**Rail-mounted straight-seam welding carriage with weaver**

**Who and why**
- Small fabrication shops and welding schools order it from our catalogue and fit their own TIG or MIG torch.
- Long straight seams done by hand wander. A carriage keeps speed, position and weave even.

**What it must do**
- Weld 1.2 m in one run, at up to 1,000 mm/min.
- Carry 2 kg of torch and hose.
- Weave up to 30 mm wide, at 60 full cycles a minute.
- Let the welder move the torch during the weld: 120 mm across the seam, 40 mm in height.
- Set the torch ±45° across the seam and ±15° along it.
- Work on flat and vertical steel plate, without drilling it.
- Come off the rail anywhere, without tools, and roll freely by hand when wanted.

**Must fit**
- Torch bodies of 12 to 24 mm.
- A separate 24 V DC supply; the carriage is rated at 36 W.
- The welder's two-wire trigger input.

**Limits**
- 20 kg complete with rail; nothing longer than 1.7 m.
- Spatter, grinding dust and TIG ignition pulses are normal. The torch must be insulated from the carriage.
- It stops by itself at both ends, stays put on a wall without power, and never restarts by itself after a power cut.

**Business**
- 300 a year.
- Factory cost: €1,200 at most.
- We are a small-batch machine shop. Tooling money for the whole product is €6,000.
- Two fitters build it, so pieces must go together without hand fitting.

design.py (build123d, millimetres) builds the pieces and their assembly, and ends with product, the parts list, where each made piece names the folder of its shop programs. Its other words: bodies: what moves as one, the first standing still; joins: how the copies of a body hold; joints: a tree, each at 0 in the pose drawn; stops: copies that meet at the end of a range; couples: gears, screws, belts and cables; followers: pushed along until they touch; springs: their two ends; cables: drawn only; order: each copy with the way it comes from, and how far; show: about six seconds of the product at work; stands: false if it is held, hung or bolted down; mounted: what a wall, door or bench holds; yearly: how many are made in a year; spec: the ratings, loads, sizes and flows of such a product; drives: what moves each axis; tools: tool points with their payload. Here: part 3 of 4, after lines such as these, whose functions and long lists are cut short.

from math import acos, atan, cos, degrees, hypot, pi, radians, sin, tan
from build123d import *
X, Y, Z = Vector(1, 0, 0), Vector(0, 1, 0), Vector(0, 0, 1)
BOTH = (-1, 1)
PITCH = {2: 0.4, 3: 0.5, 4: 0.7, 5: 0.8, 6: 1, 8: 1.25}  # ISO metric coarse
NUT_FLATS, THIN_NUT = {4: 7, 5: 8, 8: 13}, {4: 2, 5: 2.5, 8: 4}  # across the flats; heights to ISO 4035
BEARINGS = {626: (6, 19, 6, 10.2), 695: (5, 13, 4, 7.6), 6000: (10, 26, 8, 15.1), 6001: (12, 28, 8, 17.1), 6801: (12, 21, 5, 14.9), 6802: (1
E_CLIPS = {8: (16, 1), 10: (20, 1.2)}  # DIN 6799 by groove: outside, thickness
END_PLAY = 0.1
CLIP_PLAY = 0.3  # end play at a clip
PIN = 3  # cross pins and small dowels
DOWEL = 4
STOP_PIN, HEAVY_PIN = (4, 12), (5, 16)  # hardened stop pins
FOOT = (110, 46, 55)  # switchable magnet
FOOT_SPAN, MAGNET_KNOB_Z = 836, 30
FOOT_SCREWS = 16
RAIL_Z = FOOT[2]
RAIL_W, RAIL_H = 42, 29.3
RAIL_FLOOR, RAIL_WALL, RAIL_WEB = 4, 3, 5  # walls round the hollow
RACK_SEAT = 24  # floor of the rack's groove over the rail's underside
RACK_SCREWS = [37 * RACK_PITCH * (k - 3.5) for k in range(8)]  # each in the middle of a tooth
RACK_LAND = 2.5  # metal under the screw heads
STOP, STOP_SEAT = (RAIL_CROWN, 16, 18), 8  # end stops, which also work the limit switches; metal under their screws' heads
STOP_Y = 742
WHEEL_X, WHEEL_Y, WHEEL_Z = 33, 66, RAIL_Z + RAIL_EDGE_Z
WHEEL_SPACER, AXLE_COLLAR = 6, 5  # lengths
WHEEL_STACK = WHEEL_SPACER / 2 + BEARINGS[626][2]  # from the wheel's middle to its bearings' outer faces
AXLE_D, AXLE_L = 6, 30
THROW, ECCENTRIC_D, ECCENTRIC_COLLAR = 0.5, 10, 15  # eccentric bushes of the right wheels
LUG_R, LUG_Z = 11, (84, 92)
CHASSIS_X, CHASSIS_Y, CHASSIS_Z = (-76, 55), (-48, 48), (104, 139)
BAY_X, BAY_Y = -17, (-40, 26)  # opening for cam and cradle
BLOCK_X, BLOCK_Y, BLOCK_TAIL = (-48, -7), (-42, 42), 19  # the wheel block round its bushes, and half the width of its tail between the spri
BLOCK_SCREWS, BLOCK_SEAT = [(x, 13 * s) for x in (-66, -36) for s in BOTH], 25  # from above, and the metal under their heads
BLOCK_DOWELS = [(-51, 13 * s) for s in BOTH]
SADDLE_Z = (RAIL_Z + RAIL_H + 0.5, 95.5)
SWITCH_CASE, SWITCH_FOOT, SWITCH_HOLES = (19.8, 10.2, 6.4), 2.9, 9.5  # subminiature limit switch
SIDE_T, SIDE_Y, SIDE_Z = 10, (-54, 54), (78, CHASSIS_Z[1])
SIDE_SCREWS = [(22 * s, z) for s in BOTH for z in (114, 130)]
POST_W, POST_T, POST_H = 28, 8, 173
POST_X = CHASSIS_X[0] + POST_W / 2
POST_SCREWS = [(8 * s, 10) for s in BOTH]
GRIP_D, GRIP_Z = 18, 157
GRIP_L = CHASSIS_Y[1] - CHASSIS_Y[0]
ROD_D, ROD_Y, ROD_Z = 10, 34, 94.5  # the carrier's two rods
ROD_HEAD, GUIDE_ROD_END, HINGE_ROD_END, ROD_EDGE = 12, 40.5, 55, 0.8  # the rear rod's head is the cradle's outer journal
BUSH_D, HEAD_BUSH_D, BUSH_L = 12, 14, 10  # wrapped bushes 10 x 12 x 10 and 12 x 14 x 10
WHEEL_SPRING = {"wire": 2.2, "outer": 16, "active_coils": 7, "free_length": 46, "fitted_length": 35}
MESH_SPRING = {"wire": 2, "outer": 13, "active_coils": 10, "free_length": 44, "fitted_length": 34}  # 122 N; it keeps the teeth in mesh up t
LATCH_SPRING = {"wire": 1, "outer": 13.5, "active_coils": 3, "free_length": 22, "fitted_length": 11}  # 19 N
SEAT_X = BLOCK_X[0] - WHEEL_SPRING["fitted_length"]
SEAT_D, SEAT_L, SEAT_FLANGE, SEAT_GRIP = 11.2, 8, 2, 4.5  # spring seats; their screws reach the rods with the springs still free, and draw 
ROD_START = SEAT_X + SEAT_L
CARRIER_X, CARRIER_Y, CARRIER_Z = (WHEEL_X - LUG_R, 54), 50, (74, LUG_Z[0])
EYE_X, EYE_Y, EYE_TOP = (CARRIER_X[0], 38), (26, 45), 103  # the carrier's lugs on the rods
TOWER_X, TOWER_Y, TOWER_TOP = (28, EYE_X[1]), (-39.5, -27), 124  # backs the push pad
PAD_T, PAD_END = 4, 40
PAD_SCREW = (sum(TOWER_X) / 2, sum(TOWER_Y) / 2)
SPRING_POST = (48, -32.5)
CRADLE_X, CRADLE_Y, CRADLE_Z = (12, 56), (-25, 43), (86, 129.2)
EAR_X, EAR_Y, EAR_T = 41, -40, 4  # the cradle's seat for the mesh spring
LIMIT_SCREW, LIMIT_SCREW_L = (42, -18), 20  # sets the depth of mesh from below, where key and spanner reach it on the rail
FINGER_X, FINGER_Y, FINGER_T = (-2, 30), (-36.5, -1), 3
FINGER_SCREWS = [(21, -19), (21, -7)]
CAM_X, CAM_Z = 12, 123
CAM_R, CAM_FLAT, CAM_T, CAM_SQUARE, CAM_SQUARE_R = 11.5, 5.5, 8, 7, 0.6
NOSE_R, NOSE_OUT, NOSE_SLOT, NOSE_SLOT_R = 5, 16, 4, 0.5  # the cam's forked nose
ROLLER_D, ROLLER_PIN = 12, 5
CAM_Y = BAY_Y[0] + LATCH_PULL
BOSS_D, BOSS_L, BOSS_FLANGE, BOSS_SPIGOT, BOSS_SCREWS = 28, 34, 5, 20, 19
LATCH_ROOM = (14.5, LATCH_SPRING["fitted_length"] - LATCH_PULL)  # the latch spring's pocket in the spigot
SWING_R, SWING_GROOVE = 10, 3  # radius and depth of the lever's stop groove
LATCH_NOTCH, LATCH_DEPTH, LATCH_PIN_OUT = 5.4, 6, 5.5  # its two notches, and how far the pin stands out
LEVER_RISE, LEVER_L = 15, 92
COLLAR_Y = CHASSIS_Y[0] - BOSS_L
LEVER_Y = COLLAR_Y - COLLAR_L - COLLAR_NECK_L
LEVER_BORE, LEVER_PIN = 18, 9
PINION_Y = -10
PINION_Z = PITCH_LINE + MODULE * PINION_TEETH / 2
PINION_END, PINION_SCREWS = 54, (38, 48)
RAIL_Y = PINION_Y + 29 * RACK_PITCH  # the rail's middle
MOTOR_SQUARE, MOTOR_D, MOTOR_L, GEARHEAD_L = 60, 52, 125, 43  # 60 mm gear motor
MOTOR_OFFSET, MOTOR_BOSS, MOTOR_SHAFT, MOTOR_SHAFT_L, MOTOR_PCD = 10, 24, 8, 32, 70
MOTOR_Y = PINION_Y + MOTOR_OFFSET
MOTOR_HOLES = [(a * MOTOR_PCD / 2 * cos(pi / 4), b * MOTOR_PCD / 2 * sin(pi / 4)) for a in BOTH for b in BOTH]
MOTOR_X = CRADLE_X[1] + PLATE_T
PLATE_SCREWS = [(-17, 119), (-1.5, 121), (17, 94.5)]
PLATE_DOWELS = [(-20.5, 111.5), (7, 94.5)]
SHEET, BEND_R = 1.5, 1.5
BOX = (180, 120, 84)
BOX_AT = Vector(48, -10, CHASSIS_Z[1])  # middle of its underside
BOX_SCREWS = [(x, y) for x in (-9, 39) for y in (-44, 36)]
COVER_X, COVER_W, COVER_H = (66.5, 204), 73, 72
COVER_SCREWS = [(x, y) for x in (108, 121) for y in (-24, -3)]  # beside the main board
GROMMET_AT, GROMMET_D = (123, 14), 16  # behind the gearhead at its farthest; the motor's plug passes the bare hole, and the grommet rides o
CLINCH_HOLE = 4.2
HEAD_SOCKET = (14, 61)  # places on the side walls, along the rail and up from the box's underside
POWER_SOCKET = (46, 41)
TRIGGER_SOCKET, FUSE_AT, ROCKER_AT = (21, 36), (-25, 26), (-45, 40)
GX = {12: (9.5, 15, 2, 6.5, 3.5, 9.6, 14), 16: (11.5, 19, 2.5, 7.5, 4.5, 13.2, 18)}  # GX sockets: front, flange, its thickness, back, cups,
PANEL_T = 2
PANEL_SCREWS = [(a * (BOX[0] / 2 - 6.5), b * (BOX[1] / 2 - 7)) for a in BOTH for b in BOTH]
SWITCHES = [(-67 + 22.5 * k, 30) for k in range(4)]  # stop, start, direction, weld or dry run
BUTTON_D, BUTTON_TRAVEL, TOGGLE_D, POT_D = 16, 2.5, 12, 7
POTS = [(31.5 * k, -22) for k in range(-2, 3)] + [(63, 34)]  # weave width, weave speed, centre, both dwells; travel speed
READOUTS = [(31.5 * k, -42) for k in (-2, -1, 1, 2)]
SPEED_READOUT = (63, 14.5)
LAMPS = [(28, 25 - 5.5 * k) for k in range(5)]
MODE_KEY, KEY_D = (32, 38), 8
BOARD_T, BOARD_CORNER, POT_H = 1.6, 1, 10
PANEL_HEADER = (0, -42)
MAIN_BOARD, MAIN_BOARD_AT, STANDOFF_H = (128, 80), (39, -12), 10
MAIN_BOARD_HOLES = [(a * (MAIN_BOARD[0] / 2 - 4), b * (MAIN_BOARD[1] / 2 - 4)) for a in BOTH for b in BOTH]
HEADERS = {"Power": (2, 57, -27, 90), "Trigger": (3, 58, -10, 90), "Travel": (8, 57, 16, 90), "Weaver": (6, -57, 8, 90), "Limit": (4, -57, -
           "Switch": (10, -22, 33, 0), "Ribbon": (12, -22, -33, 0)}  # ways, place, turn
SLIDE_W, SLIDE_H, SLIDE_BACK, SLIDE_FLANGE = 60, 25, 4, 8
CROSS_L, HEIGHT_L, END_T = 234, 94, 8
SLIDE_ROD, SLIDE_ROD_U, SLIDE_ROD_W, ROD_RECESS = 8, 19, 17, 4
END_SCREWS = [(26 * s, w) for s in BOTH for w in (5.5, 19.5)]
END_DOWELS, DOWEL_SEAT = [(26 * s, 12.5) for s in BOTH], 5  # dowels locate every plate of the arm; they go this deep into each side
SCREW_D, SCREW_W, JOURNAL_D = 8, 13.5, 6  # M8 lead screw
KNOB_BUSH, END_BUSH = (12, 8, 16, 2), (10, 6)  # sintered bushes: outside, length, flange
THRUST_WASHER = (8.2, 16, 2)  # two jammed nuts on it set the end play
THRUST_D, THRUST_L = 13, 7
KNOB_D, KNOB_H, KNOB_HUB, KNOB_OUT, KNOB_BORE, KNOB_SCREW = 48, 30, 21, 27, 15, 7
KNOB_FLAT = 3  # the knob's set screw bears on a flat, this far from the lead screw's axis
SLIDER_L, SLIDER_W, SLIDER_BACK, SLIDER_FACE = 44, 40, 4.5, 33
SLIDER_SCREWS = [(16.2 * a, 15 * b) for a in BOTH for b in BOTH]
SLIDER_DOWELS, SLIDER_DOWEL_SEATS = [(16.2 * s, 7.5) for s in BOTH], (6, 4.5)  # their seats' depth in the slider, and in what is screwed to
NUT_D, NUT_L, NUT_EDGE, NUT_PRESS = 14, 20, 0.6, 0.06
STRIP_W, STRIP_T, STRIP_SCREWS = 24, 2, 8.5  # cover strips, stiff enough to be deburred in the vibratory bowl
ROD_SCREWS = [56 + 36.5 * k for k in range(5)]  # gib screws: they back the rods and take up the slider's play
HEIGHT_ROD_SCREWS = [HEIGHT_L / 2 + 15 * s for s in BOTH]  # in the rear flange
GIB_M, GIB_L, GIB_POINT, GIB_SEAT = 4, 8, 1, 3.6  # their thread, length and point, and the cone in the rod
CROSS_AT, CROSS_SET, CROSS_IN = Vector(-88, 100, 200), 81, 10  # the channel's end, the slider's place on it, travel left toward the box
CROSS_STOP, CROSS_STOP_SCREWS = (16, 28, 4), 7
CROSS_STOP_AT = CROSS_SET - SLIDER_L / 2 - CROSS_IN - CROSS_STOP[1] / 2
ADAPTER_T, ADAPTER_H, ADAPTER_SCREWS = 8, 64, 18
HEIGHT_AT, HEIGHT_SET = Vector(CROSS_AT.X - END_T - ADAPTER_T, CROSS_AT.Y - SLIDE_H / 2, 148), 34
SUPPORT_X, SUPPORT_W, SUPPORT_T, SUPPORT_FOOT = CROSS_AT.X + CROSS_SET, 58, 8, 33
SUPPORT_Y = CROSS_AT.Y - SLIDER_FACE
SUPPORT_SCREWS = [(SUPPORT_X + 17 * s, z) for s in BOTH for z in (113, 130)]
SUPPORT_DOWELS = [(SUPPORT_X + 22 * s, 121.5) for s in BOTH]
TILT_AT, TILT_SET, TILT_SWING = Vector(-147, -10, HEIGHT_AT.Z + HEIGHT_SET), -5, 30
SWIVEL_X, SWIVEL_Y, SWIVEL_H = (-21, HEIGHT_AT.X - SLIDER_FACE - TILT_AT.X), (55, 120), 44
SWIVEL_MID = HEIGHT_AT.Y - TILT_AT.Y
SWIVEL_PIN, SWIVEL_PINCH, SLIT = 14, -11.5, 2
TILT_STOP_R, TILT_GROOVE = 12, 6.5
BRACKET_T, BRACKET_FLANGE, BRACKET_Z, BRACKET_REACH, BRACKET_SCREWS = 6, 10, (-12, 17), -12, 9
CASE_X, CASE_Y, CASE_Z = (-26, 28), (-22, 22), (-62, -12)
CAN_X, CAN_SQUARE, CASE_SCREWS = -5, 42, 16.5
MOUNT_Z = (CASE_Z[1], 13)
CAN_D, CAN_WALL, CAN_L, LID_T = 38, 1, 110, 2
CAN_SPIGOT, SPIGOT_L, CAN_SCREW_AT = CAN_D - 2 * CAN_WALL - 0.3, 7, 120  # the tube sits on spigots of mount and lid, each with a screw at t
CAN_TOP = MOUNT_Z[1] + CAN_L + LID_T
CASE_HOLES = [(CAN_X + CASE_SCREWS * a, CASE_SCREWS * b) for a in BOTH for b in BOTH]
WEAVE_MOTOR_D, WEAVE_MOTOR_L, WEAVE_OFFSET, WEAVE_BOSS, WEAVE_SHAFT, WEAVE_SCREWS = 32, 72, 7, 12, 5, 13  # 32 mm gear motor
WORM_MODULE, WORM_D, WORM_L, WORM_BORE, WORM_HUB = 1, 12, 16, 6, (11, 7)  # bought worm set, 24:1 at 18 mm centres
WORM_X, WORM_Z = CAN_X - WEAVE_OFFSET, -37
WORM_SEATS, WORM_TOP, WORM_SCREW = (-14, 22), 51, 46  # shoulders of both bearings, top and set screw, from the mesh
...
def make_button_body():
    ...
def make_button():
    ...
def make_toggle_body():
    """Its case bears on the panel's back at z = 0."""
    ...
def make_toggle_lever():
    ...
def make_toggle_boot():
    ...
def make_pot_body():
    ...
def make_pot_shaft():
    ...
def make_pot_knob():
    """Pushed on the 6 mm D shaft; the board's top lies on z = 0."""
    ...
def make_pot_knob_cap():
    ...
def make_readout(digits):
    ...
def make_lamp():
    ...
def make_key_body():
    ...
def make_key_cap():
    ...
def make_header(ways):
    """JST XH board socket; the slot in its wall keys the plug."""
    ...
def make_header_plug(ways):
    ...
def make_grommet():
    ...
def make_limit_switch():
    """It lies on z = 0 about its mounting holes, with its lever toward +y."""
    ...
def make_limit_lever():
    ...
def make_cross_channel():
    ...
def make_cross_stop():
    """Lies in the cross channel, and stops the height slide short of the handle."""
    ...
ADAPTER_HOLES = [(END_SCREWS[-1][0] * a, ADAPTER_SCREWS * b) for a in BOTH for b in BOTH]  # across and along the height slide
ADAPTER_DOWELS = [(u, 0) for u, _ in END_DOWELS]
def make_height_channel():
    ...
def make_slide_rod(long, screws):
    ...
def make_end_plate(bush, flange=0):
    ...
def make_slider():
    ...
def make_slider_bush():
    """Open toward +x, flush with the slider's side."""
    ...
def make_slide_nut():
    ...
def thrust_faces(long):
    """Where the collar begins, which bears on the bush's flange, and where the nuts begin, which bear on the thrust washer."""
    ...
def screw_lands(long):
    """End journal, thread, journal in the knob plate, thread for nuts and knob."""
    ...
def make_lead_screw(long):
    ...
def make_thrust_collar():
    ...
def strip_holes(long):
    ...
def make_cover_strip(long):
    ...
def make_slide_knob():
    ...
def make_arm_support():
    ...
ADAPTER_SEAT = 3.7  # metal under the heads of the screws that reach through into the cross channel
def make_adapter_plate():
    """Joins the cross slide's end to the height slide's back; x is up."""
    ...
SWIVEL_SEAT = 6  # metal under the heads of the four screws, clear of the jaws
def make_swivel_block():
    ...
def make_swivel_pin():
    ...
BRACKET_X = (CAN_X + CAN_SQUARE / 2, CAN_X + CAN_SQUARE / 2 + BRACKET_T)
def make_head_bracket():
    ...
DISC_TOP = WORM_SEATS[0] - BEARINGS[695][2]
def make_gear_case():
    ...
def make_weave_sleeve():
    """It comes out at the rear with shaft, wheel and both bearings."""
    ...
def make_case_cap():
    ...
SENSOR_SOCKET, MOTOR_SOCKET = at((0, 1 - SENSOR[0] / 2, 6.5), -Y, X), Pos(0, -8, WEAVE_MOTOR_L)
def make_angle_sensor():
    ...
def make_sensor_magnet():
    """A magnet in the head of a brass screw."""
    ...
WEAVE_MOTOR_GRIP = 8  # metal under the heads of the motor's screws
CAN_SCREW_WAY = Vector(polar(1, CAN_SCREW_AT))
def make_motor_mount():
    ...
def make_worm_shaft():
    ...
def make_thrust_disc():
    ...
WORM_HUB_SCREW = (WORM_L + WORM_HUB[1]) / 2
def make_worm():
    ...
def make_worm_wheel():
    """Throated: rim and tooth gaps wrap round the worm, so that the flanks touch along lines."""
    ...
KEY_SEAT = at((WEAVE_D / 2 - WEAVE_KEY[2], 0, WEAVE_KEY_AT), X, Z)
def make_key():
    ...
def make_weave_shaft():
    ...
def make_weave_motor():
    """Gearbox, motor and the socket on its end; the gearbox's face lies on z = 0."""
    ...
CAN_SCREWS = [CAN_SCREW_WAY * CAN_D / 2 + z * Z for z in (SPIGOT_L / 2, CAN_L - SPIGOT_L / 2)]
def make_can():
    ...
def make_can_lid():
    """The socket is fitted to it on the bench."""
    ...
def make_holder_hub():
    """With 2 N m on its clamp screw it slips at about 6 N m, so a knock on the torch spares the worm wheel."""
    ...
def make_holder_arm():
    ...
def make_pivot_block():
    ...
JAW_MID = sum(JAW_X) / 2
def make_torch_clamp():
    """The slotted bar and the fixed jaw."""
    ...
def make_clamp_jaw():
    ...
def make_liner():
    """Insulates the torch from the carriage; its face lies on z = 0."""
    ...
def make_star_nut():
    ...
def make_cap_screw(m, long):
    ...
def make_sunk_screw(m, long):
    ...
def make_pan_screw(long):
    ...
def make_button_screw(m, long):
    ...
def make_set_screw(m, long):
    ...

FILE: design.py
def make_gib_screw():
    """ISO 4027; its cone point lies on z = 0."""
    with BuildPart() as screw:
        turned([(0, 0), (GIB_POINT / 2, 0), (GIB_M / 2, (GIB_M - GIB_POINT) / 2), (GIB_M / 2, GIB_L), (0, GIB_L)])
        hexagon(GIB_M / 2, (GIB_L - 2.5, GIB_L), Mode.SUBTRACT)
    return screw.part


def make_shoulder_screw(d, long, m, head, thread):
    """ISO 7379; its shoulder ends on z = 0."""
    neck = thread[0]
    with BuildPart() as screw:
        turned(steps(-thread[1], [(m, -neck), (0.77 * m, 0), (d, long), (head[0], long + head[1])]))
        hexagon(d / 2, (long + head[1] / 2, long + head[1]), Mode.SUBTRACT)
    return screw.part


def make_nut(m, high, collar=0):
    """Plain, or with the collar of a nylon insert."""
    flats = NUT_FLATS[m]
    with BuildPart() as nut:
        hexagon(flats, (0, high))
        if collar:
            turned([(0, high), (0.47 * flats, high), (0.4 * flats, high + collar), (0, high + collar)])
        rod(m, (0, high + collar), mode=Mode.SUBTRACT)
    return nut.part


def make_ring(bore, outside, high):
    """Washers, plain bushes and bearing rings."""
    with BuildPart() as ring:
        rod(outside, (0, high))
        rod(bore, (0, high), mode=Mode.SUBTRACT)
    return ring.part


def make_bearing(size):
    """Inner and outer ring."""
    bore, outside, wide, ring = BEARINGS[size]
    with BuildPart() as outer:
        turned(steps(0, [(outside, wide)], 0.3))
        rod(ring + 0.1, (0, wide), mode=Mode.SUBTRACT)
    return make_ring(bore, ring, wide), outer.part


def make_flanged_bush():
    outside, long, flange, thick = KNOB_BUSH
    with BuildPart() as bush:
        turned(steps(thick - long, [(outside, 0), (flange, thick)]))
        rod(SCREW_D, (thick - long, thick), mode=Mode.SUBTRACT)
    return bush.part


def make_dowel(d, long):
    with BuildPart() as pin:
        turned(steps(0, [(d, long)], d / 10))
    return pin.part


def make_spring_pin(d, long):
    """ISO 8752, about its middle."""
    with BuildPart() as pin:
        turned(steps(-long / 2, [(d, long / 2)], d / 10))
        rod(0.6 * d, about(0, long), mode=Mode.SUBTRACT)
        brick(about(0, 0.12 * d), (-d, 0), about(0, long), Mode.SUBTRACT)
    return pin.part


def make_e_clip(groove):
    """It opens toward +x."""
    outside, thick = E_CLIPS[groove]
    with BuildPart() as clip:
        with BuildSketch():
            Circle(outside / 2)
            Circle(groove / 2, mode=Mode.SUBTRACT)
            patch((0, outside), about(0, 0.85 * groove), mode=Mode.SUBTRACT)
        extrude(amount=thick)
    return clip.part


def make_clinch_nut():
    with BuildPart() as nut:
        rod(6.3, (0, 1.5))
        rod(CLINCH_HOLE, (-0.9, 0))
        rod(3, (-0.9, 1.5), mode=Mode.SUBTRACT)
    return nut.part


# ================================================================ where things stand
RAIL = Pos(0, RAIL_Y, RAIL_Z)
FEET = [Pos(0, RAIL_Y + s * FOOT_SPAN / 2, 0) for s in BOTH]
WHEELS = [Pos(a * WHEEL_X, b * WHEEL_Y, WHEEL_Z) for a in BOTH for b in BOTH]  # fixed pair, then the carrier's
CAM = at((CAM_X, CAM_Y + CAM_T, CAM_Z), -Y, X)
COLLAR = at((CAM_X, COLLAR_Y, CAM_Z), -Y, X)
LEVER = at((CAM_X, LEVER_Y, CAM_Z), -Y, X) * Rot(0, 0, LEVER_RISE)
PINION = at((0, PINION_Y, PINION_Z), X, -Z)
MOTOR = at((MOTOR_X, MOTOR_Y, PINION_Z), X, Y)
PANEL = Pos(BOX_AT + BOX[2] * Z)
DECK = PANEL * Pos(0, 0, -POT_H)  # top of the panel board
MAIN = Pos(*MAIN_BOARD_AT, BOX_AT.Z + STANDOFF_H)
SOCKETS = {name: MAIN * Pos(x, y, BOARD_T) * Rot(0, 0, turn) for name, (_, x, y, turn) in HEADERS.items()}
RIBBON = [SOCKETS["Ribbon"], DECK * at((*PANEL_HEADER, -BOARD_T), -Z, X)]
CROSS, HEIGHT = at(CROSS_AT, X, Z), at(HEIGHT_AT, Z, Y)
SLIDES = [(CROSS, CROSS_L, CROSS_SET), (HEIGHT, HEIGHT_L, HEIGHT_SET)]
ALONG_U = Rot(0, 90, 0)
HEAD = Pos(TILT_AT) * Rot(0, TILT_SET, 0)
WORM = HEAD * Pos(WORM_X, 0, WORM_Z)
WEAVE = HEAD * at((WEAVE_X, 0, WORM_Z), Y, X)
CAN = HEAD * Pos(CAN_X, 0, MOUNT_Z[1])
WEAVE_DRIVE = CAN * Pos(0, 0, SPIGOT_L)
SENSOR_AT = WEAVE * Pos(0, 0, CAP_AT + CAP_T)
HOLDER = HEAD * Pos(WEAVE_X, 0, WORM_Z) * Rot(0, WORK_SET, 0)
JAWS = HOLDER * Pos(JAW_MID, TORCH_Y, JAW_JOINT)
JAW_TOPS = LINER_SEAT - LINER_T, JAW_TOP - JAW_JOINT  # of the loose and the fixed jaw


def on_wall(side, place):
    """A place on the back of one of the box's side walls, facing out."""
    return at(BOX_AT + Vector(side * (BOX[0] / 2 - SHEET), *place), side * X, side * Y)


HEAD_ENDS = [on_wall(-1, HEAD_SOCKET), HEAD * Pos(CAN_X, 0, CAN_TOP - LID_T)]  # sockets of the weaver's cable
POWER, TRIGGER = on_wall(1, POWER_SOCKET), on_wall(1, TRIGGER_SOCKET)
FUSE, ROCKER = (on_wall(1, place) * Pos(0, 0, SHEET) for place in (FUSE_AT, ROCKER_AT))

if __name__ == "__main__":
    cap = {size: make_cap_screw(*size) for size in ((2, 10), (3, 8), (3, 10), (3, 12), (3, 30), (4, 8), (4, 10), (4, 14), (4, 16), (4, 20), (4, 25), (4, 50),
                                                    (5, 12), (5, 16), (5, 20), (5, 25), (5, 35), (5, JAW_SCREW_L), (6, 12), (6, 30), (6, 35), (6, STUD_L))}
    sunk = {size: make_sunk_screw(*size) for size in ((4, 8), (4, 12), (4, 16), (5, 16), (6, 20))}
    pan = {long: make_pan_screw(long) for long in (5, 6, 8)}
    spring_pin = {long: make_spring_pin(PIN, long) for long in (12, 16, 20)}
    bearing = {size: make_bearing(size) for size in BEARINGS}
    magnet, magnet_knob, end_stop, wheel, eccentric, post = make_magnet(), make_magnet_knob(), make_end_stop(), make_wheel(), make_eccentric_bush(), make_handle_post()
    spacer, collar, axle = make_sleeve(WHEEL_SPACER), make_sleeve(AXLE_COLLAR), make_shoulder_screw(AXLE_D, AXLE_L, 5, (10, 4.5), (2.4, 9.5))
    washer, lock_nut, rod_bush, wheel_spring = make_ring(5.3, 15, 1), make_nut(5, 4.7, 1.5), make_ring(ROD_D, BUSH_D, BUSH_L), make_spring(WHEEL_SPRING)
    clinch, standoff, set_screw, spring_seat = make_clinch_nut(), make_ring(3, CLINCH_HOLE, STANDOFF_H), make_set_screw(4, 5), make_spring_seat()
    block_dowel, plate_dowel, heavy_pin = make_dowel(DOWEL, 12), make_dowel(PIN, 12), make_dowel(*HEAVY_PIN)
    arm_dowel, through_dowel = make_dowel(PIN, 2 * DOWEL_SEAT), make_dowel(PIN, 2 * DOWEL_SEAT + END_T)
    limit_switch, limit_lever, slider_bush, jam_nut, liner = make_limit_switch(), make_limit_lever(), make_slider_bush(), make_nut(SCREW_D, THIN_NUT[SCREW_D]), make_liner()
    gx12, gx12_insert, gx12_nut, gx16, gx16_nut = make_socket_shell(12), make_socket_insert(12, 6), make_panel_nut(12, GX[12][6], 2), make_socket_shell(16), make_panel_nut(16, GX[16][6], 2)
    plug, plug_ring, button_body, button, button_nut = make_plug_body(), make_plug_ring(), make_button_body(), make_button(), make_panel_nut(BUTTON_D, 18, 3)
    toggle, toggle_lever, boot, boot_nut = make_toggle_body(), make_toggle_lever(), make_toggle_boot(), make_panel_nut(TOGGLE_D, 16, 4)
    pot, pot_shaft, pot_nut, pot_knob, pot_cap = make_pot_body(), make_pot_shaft(), make_panel_nut(POT_D, 10, 2), make_pot_knob(), make_pot_knob_cap()
    readout, lamp, button_screw = make_readout(2), make_lamp(), make_button_screw(4, 12)
    header, header_plug = ({ways: make(ways) for ways in (2, 3, 4, 6, 8, 10, 12)} for make in (make_header, make_header_plug))
    cross_rod, height_rod, gib_screw, thrust_washer = make_slide_rod(CROSS_L, ROD_SCREWS), make_slide_rod(HEIGHT_L, HEIGHT_ROD_SCREWS), make_gib_screw(), make_ring(*THRUST_WASHER)
    knob_plate, end_plate, slider, slide_nut = make_end_plate(KNOB_BUSH[0], KNOB_BUSH[3]), make_end_plate(END_BUSH[0]), make_slider(), make_slide_nut()
    knob_bush, end_bush, thrust_collar, slide_knob = make_flanged_bush(), make_ring(JOURNAL_D, *END_BUSH), make_thrust_collar(), make_slide_knob()
    wheel_bearings = [w * Pos(0, 0, z) for w in WHEELS for z in (-WHEEL_STACK, WHEEL_SPACER / 2)]
    thrust = [frame * Pos(0, SCREW_W, thrust_faces(long)[0]) for frame, long, _ in SLIDES]
    gib_u = SLIDE_ROD_U + (SLIDE_ROD + GIB_POINT - GIB_SEAT) / 2
    knobs = [frame * Pos(0, SCREW_W, long + KNOB_OUT) for frame, long, _ in SLIDES]
    switches = [PANEL * Pos(*p) for p in SWITCHES]
    hub_y = sum(HUB_Y) / 2

    assembly = Compound(children=[
        RAIL * make_rail(),  # Rail-1
        *[f * magnet for f in FEET],  # Magnet
        *[f * at((-FOOT[0] / 2, 0, MAGNET_KNOB_Z), -X, Z) * magnet_knob for f in FEET],  # Magnet knob
        *[RAIL * Pos(0, y, RAIL_FLOOR) * cap[6, 12] for y in FOOT_HOLES],  # Foot screw
        RAIL * Pos(0, 0, RACK_SEAT) * make_rack(),  # Rack-1
        *[RAIL * Pos(0, y, RACK_SEAT + RACK_LAND) * cap[4, 8] for y in RACK_SCREWS],  # Rack screw

        *[RAIL * Pos(0, s * STOP_Y, RAIL_H) * end_stop for s in BOTH],  # End stop
        *[RAIL * Pos(0, s * STOP_Y, RAIL_H + STOP_SEAT) * cap[5, 20] for s in BOTH],  # Stop screw

        *[w * wheel for w in WHEELS],  # Wheel
        *[b * bearing[626][0] for b in wheel_bearings],  # Wheel bearing inner
        *[b * bearing[626][1] for b in wheel_bearings],  # Wheel bearing outer
        *[w * Pos(0, 0, -WHEEL_SPACER / 2) * spacer for w in WHEELS],  # Wheel spacer
        *[w * Pos(0, 0, WHEEL_STACK) * collar for w in WHEELS[:2]],  # Axle collar
        *[at((WHEEL_X, s * (WHEEL_Y + THROW), LUG_Z[0]), Z, s * X) * eccentric for s in BOTH],  # Eccentric bush
        *[w * at((0, 0, AXLE_L - WHEEL_STACK), -Z) * axle for w in WHEELS],  # Axle
        *[w * Pos(0, 0, LUG_Z[1] - WHEEL_Z) * washer for w in WHEELS],  # Axle washer
        *[w * Pos(0, 0, LUG_Z[1] - WHEEL_Z + 1) * lock_nut for w in WHEELS],  # Axle nut

        Pos() * make_chassis(),  # Chassis-1
        Pos() * make_wheel_block(),  # Wheel block-1
        *[Pos(*p, CHASSIS_Z[0] + BLOCK_SEAT) * cap[5, 35] for p in BLOCK_SCREWS],  # Block screw
        *[Pos(*p, CHASSIS_Z[0] - 6) * block_dowel for p in BLOCK_DOWELS],  # Block dowel
        *[at((x, s * ROD_Y, ROD_Z), X) * rod_bush for x in (BLOCK_X[0], BLOCK_X[1] - BUSH_L) for s in BOTH],  # Rod bush
        *[at((SEAT_X, s * ROD_Y, ROD_Z), X) * wheel_spring for s in BOTH],  # Wheel spring
        *[s * limit_switch for s in LIMIT_SWITCHES],  # Limit switch
        *[s * limit_lever for s in LIMIT_SWITCHES],  # Limit lever
        *[Pos(*p, SADDLE_Z[1] + SWITCH_CASE[2]) * cap[2, 10] for p in SWITCH_SCREWS],  # Switch screw
        Pos() * make_side_plate(),  # Side plate-1
        *[at((CHASSIS_X[0] - SIDE_T + 5.5, *p), -X) * cap[5, 16] for p in SIDE_SCREWS],  # Side screw
        *[at((POST_X, s * GRIP_L / 2, CHASSIS_Z[0]), s * Y, -s * X) * post for s in BOTH],  # Handle post
        *[at((POST_X + x, s * (GRIP_L / 2 + POST_T), CHASSIS_Z[0] + z), s * Y) * cap[5, 20] for s in BOTH for x, z in POST_SCREWS],  # Post screw
        at((POST_X, CHASSIS_Y[0], CHASSIS_Z[0] + GRIP_Z), Y) * make_grip(),  # Grip-1
        *[at((POST_X, s * (GRIP_L / 2 + POST_T), CHASSIS_Z[0] + GRIP_Z), s * Y) * sunk[6, 20] for s in BOTH],  # Grip screw

        Pos() * make_carrier(),  # Carrier-1
        at((0, -ROD_Y, ROD_Z), X, Y) * make_carrier_rod(GUIDE_ROD_END),  # Guide rod-1
        at((0, ROD_Y, ROD_Z), X, Y) * make_carrier_rod(HINGE_ROD_END),  # Hinge rod-1
        *[at((SEAT_X, s * ROD_Y, ROD_Z), X) * spring_seat for s in BOTH],  # Spring seat
        *[at((ROD_START - SEAT_GRIP, s * ROD_Y, ROD_Z), -X) * cap[5, 25] for s in BOTH],  # Seat screw
        Pos() * make_push_pad(),  # Push pad-1
        Pos(*PAD_SCREW, TOWER_TOP + PAD_T) * sunk[4, 12],  # Pad screw-1
        Pos(*SPRING_POST, CARRIER_Z[1]) * make_shoulder_screw(8, 40, 6, (13, 5.5), (2.6, 11)),  # Spring post-1
        Pos(*SPRING_POST, CRADLE_Z[0] + EAR_T) * make_spring(MESH_SPRING),  # Mesh spring-1
        Pos() * make_cradle(),  # Cradle-1
        at((EYE_X[0] - END_PLAY - BUSH_L, ROD_Y, ROD_Z), X) * rod_bush,  # Hinge bush-1
        at((HINGE_ROD_END - BUSH_L, ROD_Y, ROD_Z), X) * make_ring(ROD_HEAD, HEAD_BUSH_D, BUSH_L),  # Outer hinge bush-1
        at((*LIMIT_SCREW, CRADLE_Z[0] - LIMIT_SCREW_L), -Z) * make_set_screw(5, LIMIT_SCREW_L),  # Limit screw-1
        at((*LIMIT_SCREW, CARRIER_Z[0]), -Z) * make_nut(5, THIN_NUT[5]),  # Limit nut-1
        Pos(0, 0, CRADLE_Z[1]) * make_lift_finger(),  # Lift finger-1
        *[Pos(*p, CRADLE_Z[1] + FINGER_T) * sunk[4, 12] for p in FINGER_SCREWS],  # Finger screw
        PINION * make_pinion(),  # Pinion-1
        PINION * Pos(0, 0, CRADLE_X[0]) * bearing[6802][0],  # Pinion bearing inner-1
        PINION * Pos(0, 0, CRADLE_X[0]) * bearing[6802][1],  # Pinion bearing outer-1
        *[Pos(x, PINION_Y, PINION_Z + 8) * set_screw for x in PINION_SCREWS],  # Pinion screw
        Pos() * make_motor_plate(),  # Motor plate-1
        *[at((MOTOR_X, *p), X) * sunk[4, 16] for p in PLATE_SCREWS],  # Plate screw
        *[at((CRADLE_X[1] - 6, *p), X) * plate_dowel for p in PLATE_DOWELS],  # Plate dowel
        MOTOR * make_travel_motor(),  # Travel motor-1
        MOTOR * Pos(-MOTOR_OFFSET, 0) * make_motor_shaft(MOTOR_SHAFT, MOTOR_SHAFT_L, 15, 7, 25),  # Travel motor shaft-1
        *[MOTOR * Pos(*p, GEARHEAD_L) * cap[4, 50] for p in MOTOR_HOLES],  # Motor screw

        CAM * make_cam(),  # Cam-1
        CAM * make_cam_shaft(),  # Cam shaft-1
        CAM * Pos(-NOSE_OUT, 0, CAM_T / 2) * make_cam_roller(),  # Cam roller-1
        CAM * Pos(-NOSE_OUT, 0, 0) * make_dowel(ROLLER_PIN, CAM_T),  # Roller pin-1
        CAM * at((0, 0, 0), -Z) * make_ring(4.3, 9, 0.8),  # Cam washer-1
        CAM * at((0, 0, -0.8), -Z) * make_button_screw(4, 10),  # Cam screw-1
        at((CAM_X, CAM_Y, CAM_Z), -Y) * make_spring(LATCH_SPRING),  # Latch spring-1
        at((CAM_X, CHASSIS_Y[0], CAM_Z), -Y, X) * make_cam_boss(),  # Cam boss-1
        *[at((CAM_X, y, CAM_Z), Y) * rod_bush for y in (COLLAR_Y, BAY_Y[0] - LATCH_ROOM[1] - BUSH_L)],  # Cam bush
        *[at((CAM_X + s * BOSS_SCREWS, CHASSIS_Y[0] - BOSS_FLANGE, CAM_Z), -Y) * cap[5, 12] for s in BOTH],  # Boss screw
        COLLAR * make_lever_collar(),  # Lever collar-1
        COLLAR * Pos(SWING_R, 0, -LATCH_PIN_OUT) * heavy_pin,  # Lever stop-1
        CAM * Pos(0, 0, CAM_SHAFT_PINS[0]) * ALONG_U * spring_pin[16],  # Collar pin-1
        LEVER * make_lever(),  # Lever-1
        LEVER * make_lever_cap(),  # Lever cap-1
        LEVER * at((0, 0, LEVER_PIN), Y) * spring_pin[20],  # Lever pin-1

        Pos(BOX_AT) * make_box(),  # Box-1
        *[Pos(*p, BOX_AT.Z + SHEET) * cap[4, 10] for p in BOX_SCREWS],  # Box screw
        *[PANEL * at((*p, -SHEET), -Z) * clinch for p in PANEL_SCREWS],  # Box nut
        Pos(0, 0, BOX_AT.Z) * make_motor_cover(),  # Motor cover-1
        Pos(0, 0, BOX_AT.Z - COVER_H) * make_cover_floor(),  # Cover floor-1
        *[at((*p, BOX_AT.Z - SHEET), -Z) * clinch for p in COVER_SCREWS],  # Cover nut
        *[Pos(*p, BOX_AT.Z + SHEET) * pan[5] for p in COVER_SCREWS],  # Cover screw
        Pos(*GROMMET_AT, BOX_AT.Z + SHEET) * make_grommet(),  # Grommet-1
        *[Pos(*p, BOX_AT.Z) * standoff for p in STANDOFFS],  # Standoff
        MAIN * make_main_board(),  # Main board-1
        *[MAIN * Pos(*p, BOARD_T) * pan[6] for p in MAIN_BOARD_HOLES],  # Board screw
        SOCKETS["Power"] * header[2],  # Power header-1
        SOCKETS["Power"] * header_plug[2],  # Power plug-1
        SOCKETS["Trigger"] * header[3],  # Trigger header-1
        SOCKETS["Trigger"] * header_plug[3],  # Trigger plug-1
        SOCKETS["Limit"] * header[4],  # Limit header-1
        SOCKETS["Limit"] * header_plug[4],  # Limit plug-1
        SOCKETS["Travel"] * header[8],  # Travel header-1
        SOCKETS["Travel"] * header_plug[8],  # Travel plug-1
        SOCKETS["Weaver"] * header[6],  # Weaver header-1
        SOCKETS["Weaver"] * header_plug[6],  # Weaver plug-1
        SOCKETS["Switch"] * header[10],  # Switch header-1
        SOCKETS["Switch"] * header_plug[10],  # Switch plug-1
        *[r * header[12] for r in RIBBON],  # Ribbon header
        *[r * header_plug[12] for r in RIBBON],  # Ribbon plug
        *[e * gx12 for e in HEAD_ENDS],  # Head socket
        *[e * gx12_insert for e in HEAD_ENDS],  # Head socket insert
        *[e * Pos(0, 0, wall) * gx12_nut for e, wall in zip(HEAD_ENDS, (SHEET, LID_T))],  # Head socket nut
        *[e * Pos(0, 0, 1) * plug for e in HEAD_ENDS],  # Head plug
        *[e * Pos(0, 0, 1) * plug_ring for e in HEAD_ENDS],  # Head plug ring
        POWER * gx16,  # Supply socket-1
        POWER * make_socket_insert(16, 3),  # Supply socket insert-1
        POWER * Pos(0, 0, SHEET) * make_dust_cap(),  # Dust cap-1
        POWER * Pos(0, 0, SHEET + 1) * gx16_nut,  # Supply socket nut-1
        TRIGGER * gx16,  # Torch socket-1
        TRIGGER * make_socket_insert(16, 2),  # Torch socket insert-1
        TRIGGER * Pos(0, 0, SHEET) * gx16_nut,  # Torch socket nut-1
        FUSE * make_fuse_holder(),  # Fuse holder-1
        FUSE * make_fuse_cap(),  # Fuse cap-1
        FUSE * Pos(0, 0, -SHEET - 2) * gx12_nut,  # Fuse holder nut-1
        ROCKER * make_rocker_body(),  # Main switch-1
        ROCKER * make_rocker(),  # Main switch rocker-1

        PANEL * make_panel(),  # Panel-1
        *[PANEL * Pos(*p, PANEL_T) * pan[6] for p in PANEL_SCREWS],  # Panel screw
        switches[0] * Pos(0, 0, PANEL_T) * button_body,  # Stop button-1
        switches[0] * Pos(0, 0, PANEL_T) * button,  # Stop button cap-1
        switches[0] * at((0, 0, 0), -Z, Y) * button_nut,  # Stop button nut-1
        switches[1] * Pos(0, 0, PANEL_T) * button_body,  # Start button-1
        switches[1] * Pos(0, 0, PANEL_T) * button,  # Start button cap-1
        switches[1] * at((0, 0, 0), -Z, Y) * button_nut,  # Start button nut-1
        *[s * toggle for s in switches[2:]],  # Toggle switch
        *[s * toggle_lever for s in switches[2:]],  # Toggle lever
        *[s * at((0, 0, PANEL_T), Z, Y) * boot_nut for s in switches[2:]],  # Boot nut
        switches[2] * boot,  # Direction boot-1
        switches[3] * boot,  # Weld boot-1
        DECK * Pos(0, 0, -BOARD_T) * make_panel_board(),  # Panel board-1
        *[DECK * Pos(*p) * pot for p in POTS],  # Potentiometer
        *[DECK * Pos(*p) * pot_shaft for p in POTS],  # Potentiometer shaft
        *[PANEL * Pos(*p, PANEL_T) * pot_nut for p in POTS],  # Potentiometer nut
        *[DECK * Pos(*p) * pot_knob for p in POTS],  # Control knob
        *[DECK * Pos(*p) * pot_cap for p in POTS],  # Control knob cap
        *[DECK * Pos(*p) * readout for p in READOUTS],  # Readout
        DECK * Pos(*SPEED_READOUT) * make_readout(3),  # Speed readout-1
        *[DECK * Pos(*p) * lamp for p in LAMPS],  # Pattern lamp
        DECK * Pos(*MODE_KEY) * make_key_body(),  # Mode key-1
        DECK * Pos(*MODE_KEY) * make_key_cap(),  # Mode key cap-1

        Pos() * make_arm_support(),  # Arm support-1
        *[at((x, SUPPORT_Y, z), Y) * cap[6, 30] for x, z in SUPPORT_SCREWS],  # Support screw
        *[at((x, CHASSIS_Y[1] - 6, z), Y) * block_dowel for x, z in SUPPORT_DOWELS],  # Support dowel
        *[CROSS * at((u, SLIDER_FACE + SUPPORT_T, CROSS_SET + s), Y) * cap[4, 16] for u, s in SLIDER_SCREWS],  # Slider screw
        CROSS * make_cross_channel(),  # Cross channel-1
        *[CROSS * at((s * SLIDE_ROD_U, SLIDE_ROD_W, 0), Z, s * X) * cross_rod for s in BOTH],  # Cross rod
        *[CROSS * at((s * gib_u, SLIDE_ROD_W, z), s * X) * gib_screw for s in BOTH for z in ROD_SCREWS],  # Rod screw
        CROSS * at((0, SLIDE_BACK, CROSS_STOP_AT), Y, -X) * make_cross_stop(),  # Cross stop-1
        *[CROSS * at((0, 0, CROSS_STOP_AT + s * CROSS_STOP_SCREWS), -Y) * sunk[4, 8] for s in BOTH],  # Cross stop screw
        CROSS * Pos(0, SCREW_W) * make_lead_screw(CROSS_L),  # Cross screw-1
        CROSS * at((0, SLIDE_H, 0), Y, -X) * make_cover_strip(CROSS_L),  # Cross strip-1
        CROSS * Pos(0, 0, -END_T - ADAPTER_T) * make_adapter_plate(),  # Adapter plate-1
        *[CROSS * at((*p, -END_T - ADAPTER_SEAT), -Z) * cap[4, 25] for p in END_SCREWS],  # Through screw
        *[HEIGHT * at((u, -ADAPTER_T, CROSS_AT.Z - HEIGHT_AT.Z + s), -Y) * cap[4, 16] for u, s in ADAPTER_HOLES],  # Adapter screw
        HEIGHT * make_height_channel(),  # Height channel-1
        *[HEIGHT * Pos(s * SLIDE_ROD_U, SLIDE_ROD_W) * height_rod for s in BOTH],  # Height rod
        *[HEIGHT * at((gib_u, SLIDE_ROD_W, z), X) * gib_screw for z in HEIGHT_ROD_SCREWS],  # Height rod screw
        *[CROSS * Pos(*p, -END_T - DOWEL_SEAT) * through_dowel for p in END_DOWELS],  # Through dowel
        *[HEIGHT * at((u, -DOWEL_SEAT, CROSS_AT.Z - HEIGHT_AT.Z + s), Y) * arm_dowel for u, s in ADAPTER_DOWELS],  # Adapter dowel
        *[HEIGHT * Pos(*p, -DOWEL_SEAT) * arm_dowel for p in END_DOWELS],  # End plate dowel
        *[frame * Pos(*p, long - DOWEL_SEAT) * arm_dowel for frame, long, _ in SLIDES for p in END_DOWELS],  # Knob plate dowel
        HEIGHT * Pos(0, SCREW_W) * make_lead_screw(HEIGHT_L),  # Height screw-1
        HEIGHT * at((0, SLIDE_H, 0), Y, -X) * make_cover_strip(HEIGHT_L),  # Height strip-1
        *[HEIGHT * at((*p, -END_T), -Z) * cap[4, 20] for p in END_SCREWS],  # End plate screw
        *[frame * Pos(0, 0, long) * knob_plate for frame, long, _ in SLIDES],  # Knob plate
        *[frame * Pos(*p, long + END_T) * cap[4, 20] for frame, long, _ in SLIDES for p in END_SCREWS],  # Knob plate screw
        *[frame * at((0, SCREW_W, long + KNOB_BUSH[3]), -Z) * knob_bush for frame, long, _ in SLIDES],  # Knob bush
        *[frame * Pos(0, SCREW_W, long + END_T) * thrust_washer for frame, long, _ in SLIDES],  # Thrust washer
        *[frame * Rot(0, 180, 0) * end_plate for frame, _, _ in SLIDES],  # End plate
        *[frame * Pos(0, SCREW_W, -END_BUSH[1]) * end_bush for frame, _, _ in SLIDES],  # End bush
        *[frame * Pos(0, 0, place) * slider for frame, _, place in SLIDES],  # Slider
        *[frame * Pos(0, SCREW_W, place) * slide_nut for frame, _, place in SLIDES],  # Slide nut
        *[frame * at((s * SLIDE_ROD_U, SLIDE_ROD_W, place), Z, s * X) * slider_bush for frame, _, place in SLIDES for s in BOTH],  # Slider bush
        *[frame * at((u, SLIDER_FACE - SLIDER_DOWEL_SEATS[0], place + s), Y) * arm_dowel for frame, _, place in SLIDES for u, s in SLIDER_DOWELS],  # Slider dowel
        *[t * thrust_collar for t in thrust],  # Thrust collar
        *[t * Pos(0, 0, THRUST_L / 2) * ALONG_U * spring_pin[12] for t in thrust],  # Thrust pin
        *[frame * Pos(0, SCREW_W, thrust_faces(long)[1] + k * THIN_NUT[SCREW_D]) * jam_nut for frame, long, _ in SLIDES for k in (0, 1)],  # Thrust nut
        *[k * slide_knob for k in knobs],  # Slide knob
        *[k * at((KNOB_FLAT + 5, 0, KNOB_SCREW), X) * set_screw for k in knobs],  # Knob screw
        *[frame * at((u, SLIDE_H + STRIP_T, z), Y) * pan[8] for frame, long, _ in SLIDES for u, z in strip_holes(long)],  # Strip screw

        Pos(TILT_AT) * make_swivel_block(),  # Swivel block-1
        *[HEIGHT * at((u, SLIDER_FACE + SWIVEL_SEAT, HEIGHT_SET + s), Y) * cap[4, 14] for u, s in SLIDER_SCREWS],  # Swivel screw
        Pos(TILT_AT) * Pos(SWIVEL_PINCH, SWIVEL_MID, SWIVEL_H / 2) * cap[6, 35],  # Tilt clamp screw-1
        HEAD * at((0, 0, 0), Y, X) * make_swivel_pin(),  # Swivel pin-1
        HEAD * at((0, SWIVEL_Y[1] + CLIP_PLAY, 0), Y, -Z) * make_e_clip(10),  # Swivel clip-1
        HEAD * at((0, SWIVEL_Y[0] - BRACKET_FLANGE, TILT_STOP_R), Y) * heavy_pin,  # Tilt stop-1
        HEAD * make_head_bracket(),  # Head bracket-1
        *[HEAD * at((BRACKET_X[1], s * BRACKET_SCREWS, 0), X) * sunk[5, 16] for s in BOTH],  # Bracket screw
        HEAD * make_gear_case(),  # Gear case-1
        WEAVE * Pos(0, SLEEVE_THROW) * make_weave_sleeve(),  # Weave sleeve-1
        HEAD * at((WEAVE_X, 0, WORM_Z - SLEEVE_THROW - SLEEVE_GROOVE[0] / 2 - 6), -Z) * make_set_screw(5, 6),  # Sleeve screw-1
        WEAVE * Pos(0, 0, CAP_AT) * make_case_cap(),  # Case cap-1
        *[SENSOR_AT * Pos(*p) * cap[3, 8] for p in CAP_HOLES[1::2]],  # Cap screw
        SENSOR_AT * make_angle_sensor(),  # Angle sensor-1
        *[SENSOR_AT * Pos(*p, SENSOR_EAR[1]) * cap[3, 10] for p in CAP_HOLES[::2]],  # Sensor screw
        SENSOR_AT * SENSOR_SOCKET * header_plug[3],  # Sensor plug-1
        HEAD * make_motor_mount(),  # Motor mount-1
        *[HEAD * Pos(*p, MOUNT_Z[1]) * cap[3, 30] for p in CASE_HOLES],  # Case screw
        WEAVE_DRIVE * make_weave_motor(),  # Weave motor-1
        WEAVE_DRIVE * Pos(-WEAVE_OFFSET, 0) * Rot(0, 0, 180) * make_motor_shaft(WEAVE_SHAFT, 15, 8, 4.5, 10),  # Weave motor shaft-1
        *[WEAVE_DRIVE * at((0, s * WEAVE_SCREWS, -WEAVE_MOTOR_GRIP), -Z) * cap[3, 12] for s in BOTH],  # Weave motor screw
        WEAVE_DRIVE * MOTOR_SOCKET * header_plug[2],  # Weave motor plug-1
        CAN * make_can(),  # Can-1
        CAN * Pos(0, 0, CAN_L) * make_can_lid(),  # Can lid-1
        *[CAN * at(p, CAN_SCREW_WAY) * pan[6] for p in CAN_SCREWS],  # Can screw
        WORM * make_worm_shaft(),  # Worm shaft-1
        WORM * at((0, -6, WORM_SCREW), -Y) * make_set_screw(3, 4),  # Worm screw-1
        WORM * make_worm(),  # Worm-1
        WORM * at((0, -WORM_BORE / 2 - 3, WORM_HUB_SCREW), -Y) * make_set_screw(3, 3),  # Worm hub screw-1
        WORM * Pos(0, 0, WORM_SEATS[1]) * bearing[6801][0],  # Worm bearing inner-1
        WORM * Pos(0, 0, WORM_SEATS[1]) * bearing[6801][1],  # Worm bearing outer-1
        WORM * Pos(0, 0, DISC_TOP) * bearing[695][0],  # Foot bearing inner-1
        WORM * Pos(0, 0, DISC_TOP) * bearing[695][1],  # Foot bearing outer-1
        WORM * Pos(0, 0, DISC_TOP) * make_thrust_disc(),  # Thrust disc-1
        WORM * at((0, 0, DISC_TOP - THRUST_DISC - 8), -Z) * make_set_screw(4, 8),  # Disc screw-1
        HEAD * at((WORM_X, 0, CASE_Z[0]), -Z) * make_nut(4, THIN_NUT[4]),  # Disc nut-1
        WEAVE * make_worm_wheel(),  # Worm wheel-1
        WEAVE * make_weave_shaft(),  # Weave shaft-1
        WEAVE * KEY_SEAT * make_key(),  # Weave key-1
        WEAVE * Pos(0, 0, WEAVE_REAR) * make_sensor_magnet(),  # Sensor magnet-1
        WEAVE * Pos(0, 0, WEAVE_SEATS[0] - BEARINGS[6000][2]) * bearing[6000][0],  # Weave bearing inner-1
        WEAVE * Pos(0, 0, WEAVE_SEATS[0] - BEARINGS[6000][2]) * bearing[6000][1],  # Weave bearing outer-1
        WEAVE * Pos(0, 0, WEAVE_SEATS[1]) * bearing[6001][0],  # Rear bearing inner-1
        WEAVE * Pos(0, 0, WEAVE_SEATS[1]) * bearing[6001][1],  # Rear bearing outer-1
        HEAD * at((WEAVE_X, HUB_Y[0] - END_PLAY, WORM_Z), -Y, -Z) * make_e_clip(8),  # Hub clip-1

        HOLDER * make_holder_hub(),  # Holder hub-1
        HOLDER * Pos(HUB_PINCH, hub_y, HUB_JAWS[1]) * cap[5, 16],  # Hub clamp screw-1
        HOLDER * at((HUB_R, 0, 0), X, Y) * make_holder_arm(),  # Holder arm-1
        *[HOLDER * at((HUB_R + ARM_T, hub_y, z), X) * cap[5, 12] for z in HUB_SCREWS],  # Arm screw
        HOLDER * make_pivot_block(),  # Pivot block-1
        *[HOLDER * at((HUB_R + ARM_T, *p), X) * button_screw for p in ARM_SCREWS],  # Pivot block screw
        HOLDER * Pos(PIVOT_AT[0] - LEAD_STOP_R, PIVOT_AT[1], PIVOT_Z[1] - LEAD_SEAT) * make_dowel(*STOP_PIN),  # Lead stop-1
        HOLDER * Pos(*PIVOT_AT, PIVOT_Z[1] + BAR_T) * make_ring(6.4, 12, 1.6),  # Pivot washer-1
        HOLDER * Pos(*PIVOT_AT, PIVOT_Z[1] + BAR_T + 1.6) * make_button_screw(6, 16),  # Pivot screw-1
        HOLDER * make_torch_clamp(),  # Torch clamp-1
        *[JAWS * Rot(a, 0, 0) * liner for a in (180, 0)],  # Liner
        JAWS * Pos(0, 0, JAW_TOPS[0]) * make_clamp_jaw(),  # Clamp jaw-1

        JAWS * Pos(0, JAW_SCREWS, JAW_TOPS[1]) * cap[5, JAW_SCREW_L],  # Jaw screw-1
        JAWS * at((0, -JAW_SCREWS, JAW_TOPS[0] - JAW_T), -Z) * cap[6, STUD_L],  # Clamp stud-1
        JAWS * Pos(0, -JAW_SCREWS, JAW_TOPS[1]) * make_star_nut(),  # Star nut-1
    ])


# ================================================================ the product
def copies(name, *numbers):
    return [f"{name}-{k}" for k in numbers]


def every(name, count):
    return copies(name, *range(1, count + 1))


def one(*names, k=1):
    return [f"{name}-{k}" for name in names]


def spot(frame, *point):
    return list((frame * Pos(*point)).position)


def way(frame, direction):
    return list((frame * Pos(direction)).position - frame.position)


def made(material, finish, folder=None, **more):
    return {"material": material, "finish": finish, **({"folder": folder} if folder else {}), **more}


def unit(name, material, finish, grams, *threads, **more):
    return {"bought": name, "material": material, "finish": finish, "grams": grams, **({"threads": list(threads)} if threads else {}), **more}


def thread(male, d, pitch, z0, z1, x=0, y=0):
    return {"male": male, "d": d, "pitch": pitch, "from": [x, y, z0], "to": [x, y, z1]}


def standard(size, finish, *names):
    return {name: {"bought": size, "finish": finish} for name in names}


def same(entry, *names):
    return {name: entry for name in names}


def put(names, direction, travel, **more):
    return {"put": names, "from": list(direction), "travel": travel, **more}


def bring(names, *moves):
    return {"put": names, "path": [list(move) for move in moves]}


def group(name, first, *later):
    return {"group": name, "steps": [{"put": first}, *later]}


def hinge(name, on, moves, point, axis, **more):
    return {"name": name, "type": "hinge", "on": on, "moves": moves, "at": list(point), "axis": list(axis), **more}


def slide(name, on, moves, point, axis, limits, **more):
    return {"name": name, "type": "slide", "on": on, "moves": moves, "at": list(point), "axis": list(axis), "range": list(limits), **more}


ALU, EXTRUDED, STAINLESS, FREE_STEEL = "aluminium 6061-T6", "aluminium 6063-T6", "stainless steel 304", "free-cutting steel 11SMnPb30"
SILVER, ZINC, BLACK, BRIGHT, NAVY = "anodised aluminium", "zinc steel", "blackened steel", "stainless steel", "#1a1c30 paint"
MAGNET = "switchable magnet 110 x 46 x 55, 1200 N, two M6"
TRAVEL_MOTOR = "DC gear motor 24 V 15 W, 60 mm square gearhead 120:1, 12.5 rpm, 3 N m, with 24 V holding brake and Hall encoder"
WEAVE_MOTOR = "DC gear motor 32 mm, 24 V 12 W, 180 rpm, 0.4 N m, with a 2-way socket"
LIMIT_SWITCH = "sealed limit switch with lever, 20 x 10 x 6.4, changeover, 2 A, solder tabs"
WORM_SET = "of a matched set, module 1, 24:1, 18 mm centres, 4 N m"  # the case is packed with 8 g of worm gear grease
HAND_LEVER = "hand lever 92 mm, zinc, plain bore 10"  # it is cross-drilled, and the slide knobs' hubs are cross-tapped, in jigs before assembly
GX12, GX12_PLUG = "panel socket GX12, 6 pins on a circle, 3 A", "cable plug GX12, 6 contacts on a circle, for 6 mm cable, 3 A"
GX16_3, GX16_2 = (f"panel socket GX16, {pins} pins, 7 A" for pins in (3, 2))
FUSE_HOLDER, MAIN_SWITCH = "panel fuse holder M12 with fuse 5 x 20, T 2 A", "snap-in rocker switch for a 15 mm hole, on-off, 3 A"
STOP_BUTTON, START_BUTTON = (f"panel push button 16 mm, momentary, {kind}, 3 A" for kind in ("red, normally closed", "green, normally open"))
TOGGLE, POT = "toggle switch with 10 mm M12 bush, single pole, centre off, 10 A", "upright board potentiometer RD901, 10k linear, M7 bush, 6 mm D shaft"
BOOT = "toggle switch boot on its M12 x 1 nut"
POT_KNOB, KEY = "control knob 11 x 16, push-on, 6 mm D shaft, with aluminium cap", "tactile switch 6 x 6 with round cap, 50 mA"


def spring_pins(d, long, *names):
    return same(unit(f"slotted spring pin ISO 8752 {d} x {long}, heavy duty", "spring steel", BLACK, round(0.0037 * d * d * long, 2), flexible=True), *names)


def hardened_pins(d, long, *names):
    return same(unit(f"hardened dowel pin {d} m6 x {long}, steel, ISO 8734", "hardened steel, 60 HRC", "bright steel", round(0.0061 * d * d * long, 2)), *names)


def gx_pieces(name, bought, size, pins_grams):
    return {name: unit(bought, "zinc alloy, nickel plated", "nickel", round(0.036 * size * size, 1), thread(True, size, 1, 0, GX[size][0])),
            f"{name} insert": unit(bought, "phenolic with brass pins", "black plastic", pins_grams),
            f"{name} nut": unit(bought, "brass, nickel plated", "nickel", 1.2, thread(False, size, 1, 0, 2))}


def button_pieces(name, bought, colour):
    return {name: unit(bought, "pa6", "black plastic", 7, thread(True, BUTTON_D, 1, 0, -15)), f"{name} cap": unit(bought, "pc", colour, 1),
            f"{name} nut": unit(bought, "nickel brass", "nickel", 2.4, thread(False, BUTTON_D, 1, 0, 3))}


def lead_screw(long):
    ends = [end for _, end in screw_lands(long)]
    return made("steel C45", "bright steel", threads=[thread(True, SCREW_D, PITCH[SCREW_D], *ends[k:k + 2]) for k in (0, 2)])


pieces = {
    **same(made(EXTRUDED, SILVER), "Rail", "Cross channel", "Height channel"),
    **same(made(ALU, SILVER), "Chassis", "Wheel block", "Side plate", "Handle post", "Grip", "Carrier", "Cradle", "Motor plate", "Cam boss", "Lever collar",
           "Arm support", "Adapter plate", "Knob plate", "End plate", "Swivel block", "Head bracket", "Gear case", "Case cap", "Motor mount",
           "Weave sleeve", "Can lid", "Pivot block", "Torch clamp", "Clamp jaw"),
    "Holder hub": made("aluminium 7075-T6", SILVER),
    "Holder arm": made("structural steel S355", ZINC),
    "Slider": made(ALU, "dark grey anodised aluminium"),
    "Rack": made("steel C45", "#b9a868 yellow zinc steel"),
    **same(made("mild steel S235", ZINC), "End stop", "Cross stop"),
    "Wheel": made("steel C45", ZINC),
    **same(made(FREE_STEEL, ZINC), "Wheel spacer", "Axle collar", "Eccentric bush", "Spring seat", "Thrust collar", "Thrust disc"),
    **same(made("steel C45", "chrome"), "Cross rod", "Height rod"),
    **same(made("steel C45", BLACK), "Pinion", "Lift finger", "Cam shaft", "Swivel pin"),
    **same(made("case-hardening steel 16MnCr5", BLACK), "Cam", "Cam roller", "Push pad"),
    **same(made("alloy steel 42CrMo4", "bright steel"), "Guide rod", "Hinge rod", "Worm shaft", "Weave shaft"),
    **same(made("spring steel", BLACK), "Wheel spring", "Mesh spring", "Latch spring"),
    "Box": made("steel DC01", NAVY),
    **same(made("steel DC01", NAVY), "Motor cover", "Cover floor"),
    "Panel": made("aluminium 5052-H32", "white paint"),
    **same(made("FR4", "green"), "Main board", "Panel board"),
    "Cross screw": lead_screw(CROSS_L),
    "Height screw": lead_screw(HEIGHT_L),
    "Slide nut": made("phosphor bronze", "bronze", threads=[thread(False, SCREW_D, PITCH[SCREW_D], -NUT_L / 2, NUT_L / 2)]),
    "Slider bush": made("phosphor bronze", "bronze"),
    **same(made(STAINLESS, BRIGHT), "Cross strip", "Height strip", "Can"),
    "Liner": made("phenolic laminate", "#3c3a36 plastic"),
}
pieces = {name: {"folder": name.lower().replace(" ", "_"), **entry} for name, entry in pieces.items()}
pieces |= {
    "Magnet": unit(MAGNET, "mild steel", "black paint", 1650, *[thread(False, 6, 1, FOOT[2], FOOT[2] - 10, y=s * FOOT_SCREWS / 2) for s in BOTH]),
    "Magnet knob": unit(MAGNET, "zinc die casting", "chrome", 30),
    "Travel motor": unit(TRAVEL_MOTOR, "aluminium and steel", "dark grey paint", 1250),
    "Travel motor shaft": unit(TRAVEL_MOTOR, "steel", "bright steel", 18),
    "Weave motor": unit(WEAVE_MOTOR, "steel", ZINC, 220, *[thread(False, 3, 0.5, 0, 5, y=s * WEAVE_SCREWS) for s in BOTH]),
    "Weave motor shaft": unit(WEAVE_MOTOR, "steel", "bright steel", 3),
    "Worm": unit(f"worm, one start, hardened and ground, bore 6, {WORM_SET}", "case-hardened steel 16MnCr5, 58 HRC", "bright steel", 13,
                 {"male": False, "d": 3, "pitch": PITCH[3], "from": [0, -WORM_HUB[0] / 2, WORM_HUB_SCREW], "to": [0, -WORM_BORE / 2, WORM_HUB_SCREW]}),
    "Worm wheel": unit(f"worm wheel, throated, bore 10 with keyway, {WORM_SET}", "tin bronze CuSn12", "bronze", 38),
    "Weave key": unit("parallel key DIN6885 A 3 x 3 x 10, steel C45", "steel C45", "bright steel", 0.7),
    "Angle sensor": unit("absolute Hall angle sensor 22 mm, contactless, potted, 5 V 15 mA, PWM output, 12 bit over 90 degrees, with a 3-way socket", "pbt", "black plastic", 9),
    "Sensor magnet": unit("sensor magnet in an M4 hexagon screw", "brass", "brass", 2.8, thread(True, 4, PITCH[4], 0, -8)),
    "Limit switch": unit(LIMIT_SWITCH, "pbt", "black plastic", 1.6),
    "Limit lever": unit(LIMIT_SWITCH, "stainless steel 301", BRIGHT, 0.15),
    "Lever": unit(HAND_LEVER, "zinc die casting", "black paint", 130),
    "Lever cap": unit(HAND_LEVER, "steel", ZINC, 2),
    "Slide knob": unit("star knob 48, seven lobes, M8 blind thread", "pa6, glass-filled, with steel hub", "black plastic", 45, thread(False, SCREW_D, PITCH[SCREW_D], 0, KNOB_BORE),
                       {"male": False, "d": 4, "pitch": PITCH[4], "from": [KNOB_HUB / 2, 0, KNOB_SCREW], "to": [SCREW_D / 2, 0, KNOB_SCREW]}),
    "Star nut": unit("star knob 38, seven lobes, M6 through thread", "pa6, glass-filled, with brass bush", "black plastic", 17, thread(False, 6, 1, 0, 21)),
    **standard("BEARING 626", "bright steel", "Wheel bearing inner", "Wheel bearing outer"),
    **standard("BEARING 6802", "bright steel", "Pinion bearing inner", "Pinion bearing outer"),
    **standard("BEARING 6801", "bright steel", "Worm bearing inner", "Worm bearing outer"),
    **standard("BEARING 695", "bright steel", "Foot bearing inner", "Foot bearing outer"),
    **standard("BEARING 6000", "bright steel", "Weave bearing inner", "Weave bearing outer"),
    **standard("BEARING 6001", "bright steel", "Rear bearing inner", "Rear bearing outer"),
    "Outer hinge bush": unit("wrapped composite bush 12 x 14 x 10", "mild steel strip with sintered bronze and PTFE lining", "tin-plated steel", 3.1),
    **same(unit("wrapped composite bush 10 x 12 x 10", "mild steel strip with sintered bronze and PTFE lining", "tin-plated steel", 2.6), "Rod bush", "Hinge bush", "Cam bush"),
    "Knob bush": unit("flanged sintered bush 8 x 12 x 8, flange 16 x 2", "sintered bronze SINT-A50, oil-soaked", "bronze", 4.5),
    "Thrust washer": unit("sintered thrust washer 8.2 x 16 x 2", "sintered bronze SINT-A50, oil-soaked", "bronze", 2),
    "End bush": unit("sintered bush 6 x 10 x 6", "sintered bronze SINT-A50, oil-soaked", "bronze", 2),
    "Axle": unit("shoulder screw 6 x 30, M5, ISO 7379, 12.9", "alloy steel 12.9", BLACK, 10.4, thread(True, 5, 0.8, -2.4, -9.5)),
    "Spring post": unit("shoulder screw 8 x 40, M6, ISO 7379, 12.9", "alloy steel 12.9", BLACK, 23, thread(True, 6, 1, -2.6, -11)),
    "Axle washer": unit("large or penny washer ISO7093 M5, 15 x 1, zinc steel", "mild steel", ZINC, 1.2),
    **standard("ISO7040 M5", ZINC, "Axle nut"),
    **standard("ISO4035 M4", ZINC, "Disc nut"),
    **standard("ISO4035 M5", ZINC, "Limit nut"),
    **standard("ISO4035 M8", ZINC, "Thrust nut"),
    **standard("ISO7089 M4", ZINC, "Cam washer"),
    **standard("ISO7380 M4x10", BLACK, "Cam screw"),
    **standard("ISO7089 M6", BRIGHT, "Pivot washer"),
    **standard("ISO7380 M6x16", BRIGHT, "Pivot screw"),
    **{name: unit(f"socket cap screw M{m} x {long}, threaded to the head, 8.8", "steel", ZINC, grams, thread(True, m, PITCH[m], 0, -long))
       for name, m, long, grams in (("Clamp stud", 6, STUD_L, 13), ("Jaw screw", 5, JAW_SCREW_L, 7))},
    **standard("ISO4762 M2x10", BLACK, "Switch screw"),
    **standard("ISO4762 M3x8", BLACK, "Cap screw"),
    **standard("ISO4762 M3x10", BLACK, "Sensor screw"),
    **standard("ISO4762 M3x12", BLACK, "Weave motor screw"),
    **standard("ISO4762 M3x30", BLACK, "Case screw"),
    **standard("ISO4762 M4x8", BLACK, "Rack screw"),
    **standard("ISO4762 M4x10", BLACK, "Box screw"),
    **standard("ISO7380 M4x12", BRIGHT, "Pivot block screw"),
    **standard("ISO4762 M4x14", BLACK, "Swivel screw"),
    **standard("ISO4762 M4x16", BLACK, "Slider screw", "Adapter screw"),
    **standard("ISO4762 M4x20", BLACK, "End plate screw", "Knob plate screw"),
    **standard("ISO4762 M4x25", BLACK, "Through screw"),
    **standard("ISO4762 M4x50", BLACK, "Motor screw"),
    **standard("ISO4762 M5x12", BLACK, "Boss screw", "Arm screw"),
    **standard("ISO4762 M5x16", BLACK, "Side screw", "Hub clamp screw"),
    **standard("ISO10642 M5x16", BRIGHT, "Bracket screw"),
    **standard("ISO4762 M5x20", BLACK, "Stop screw", "Post screw"),
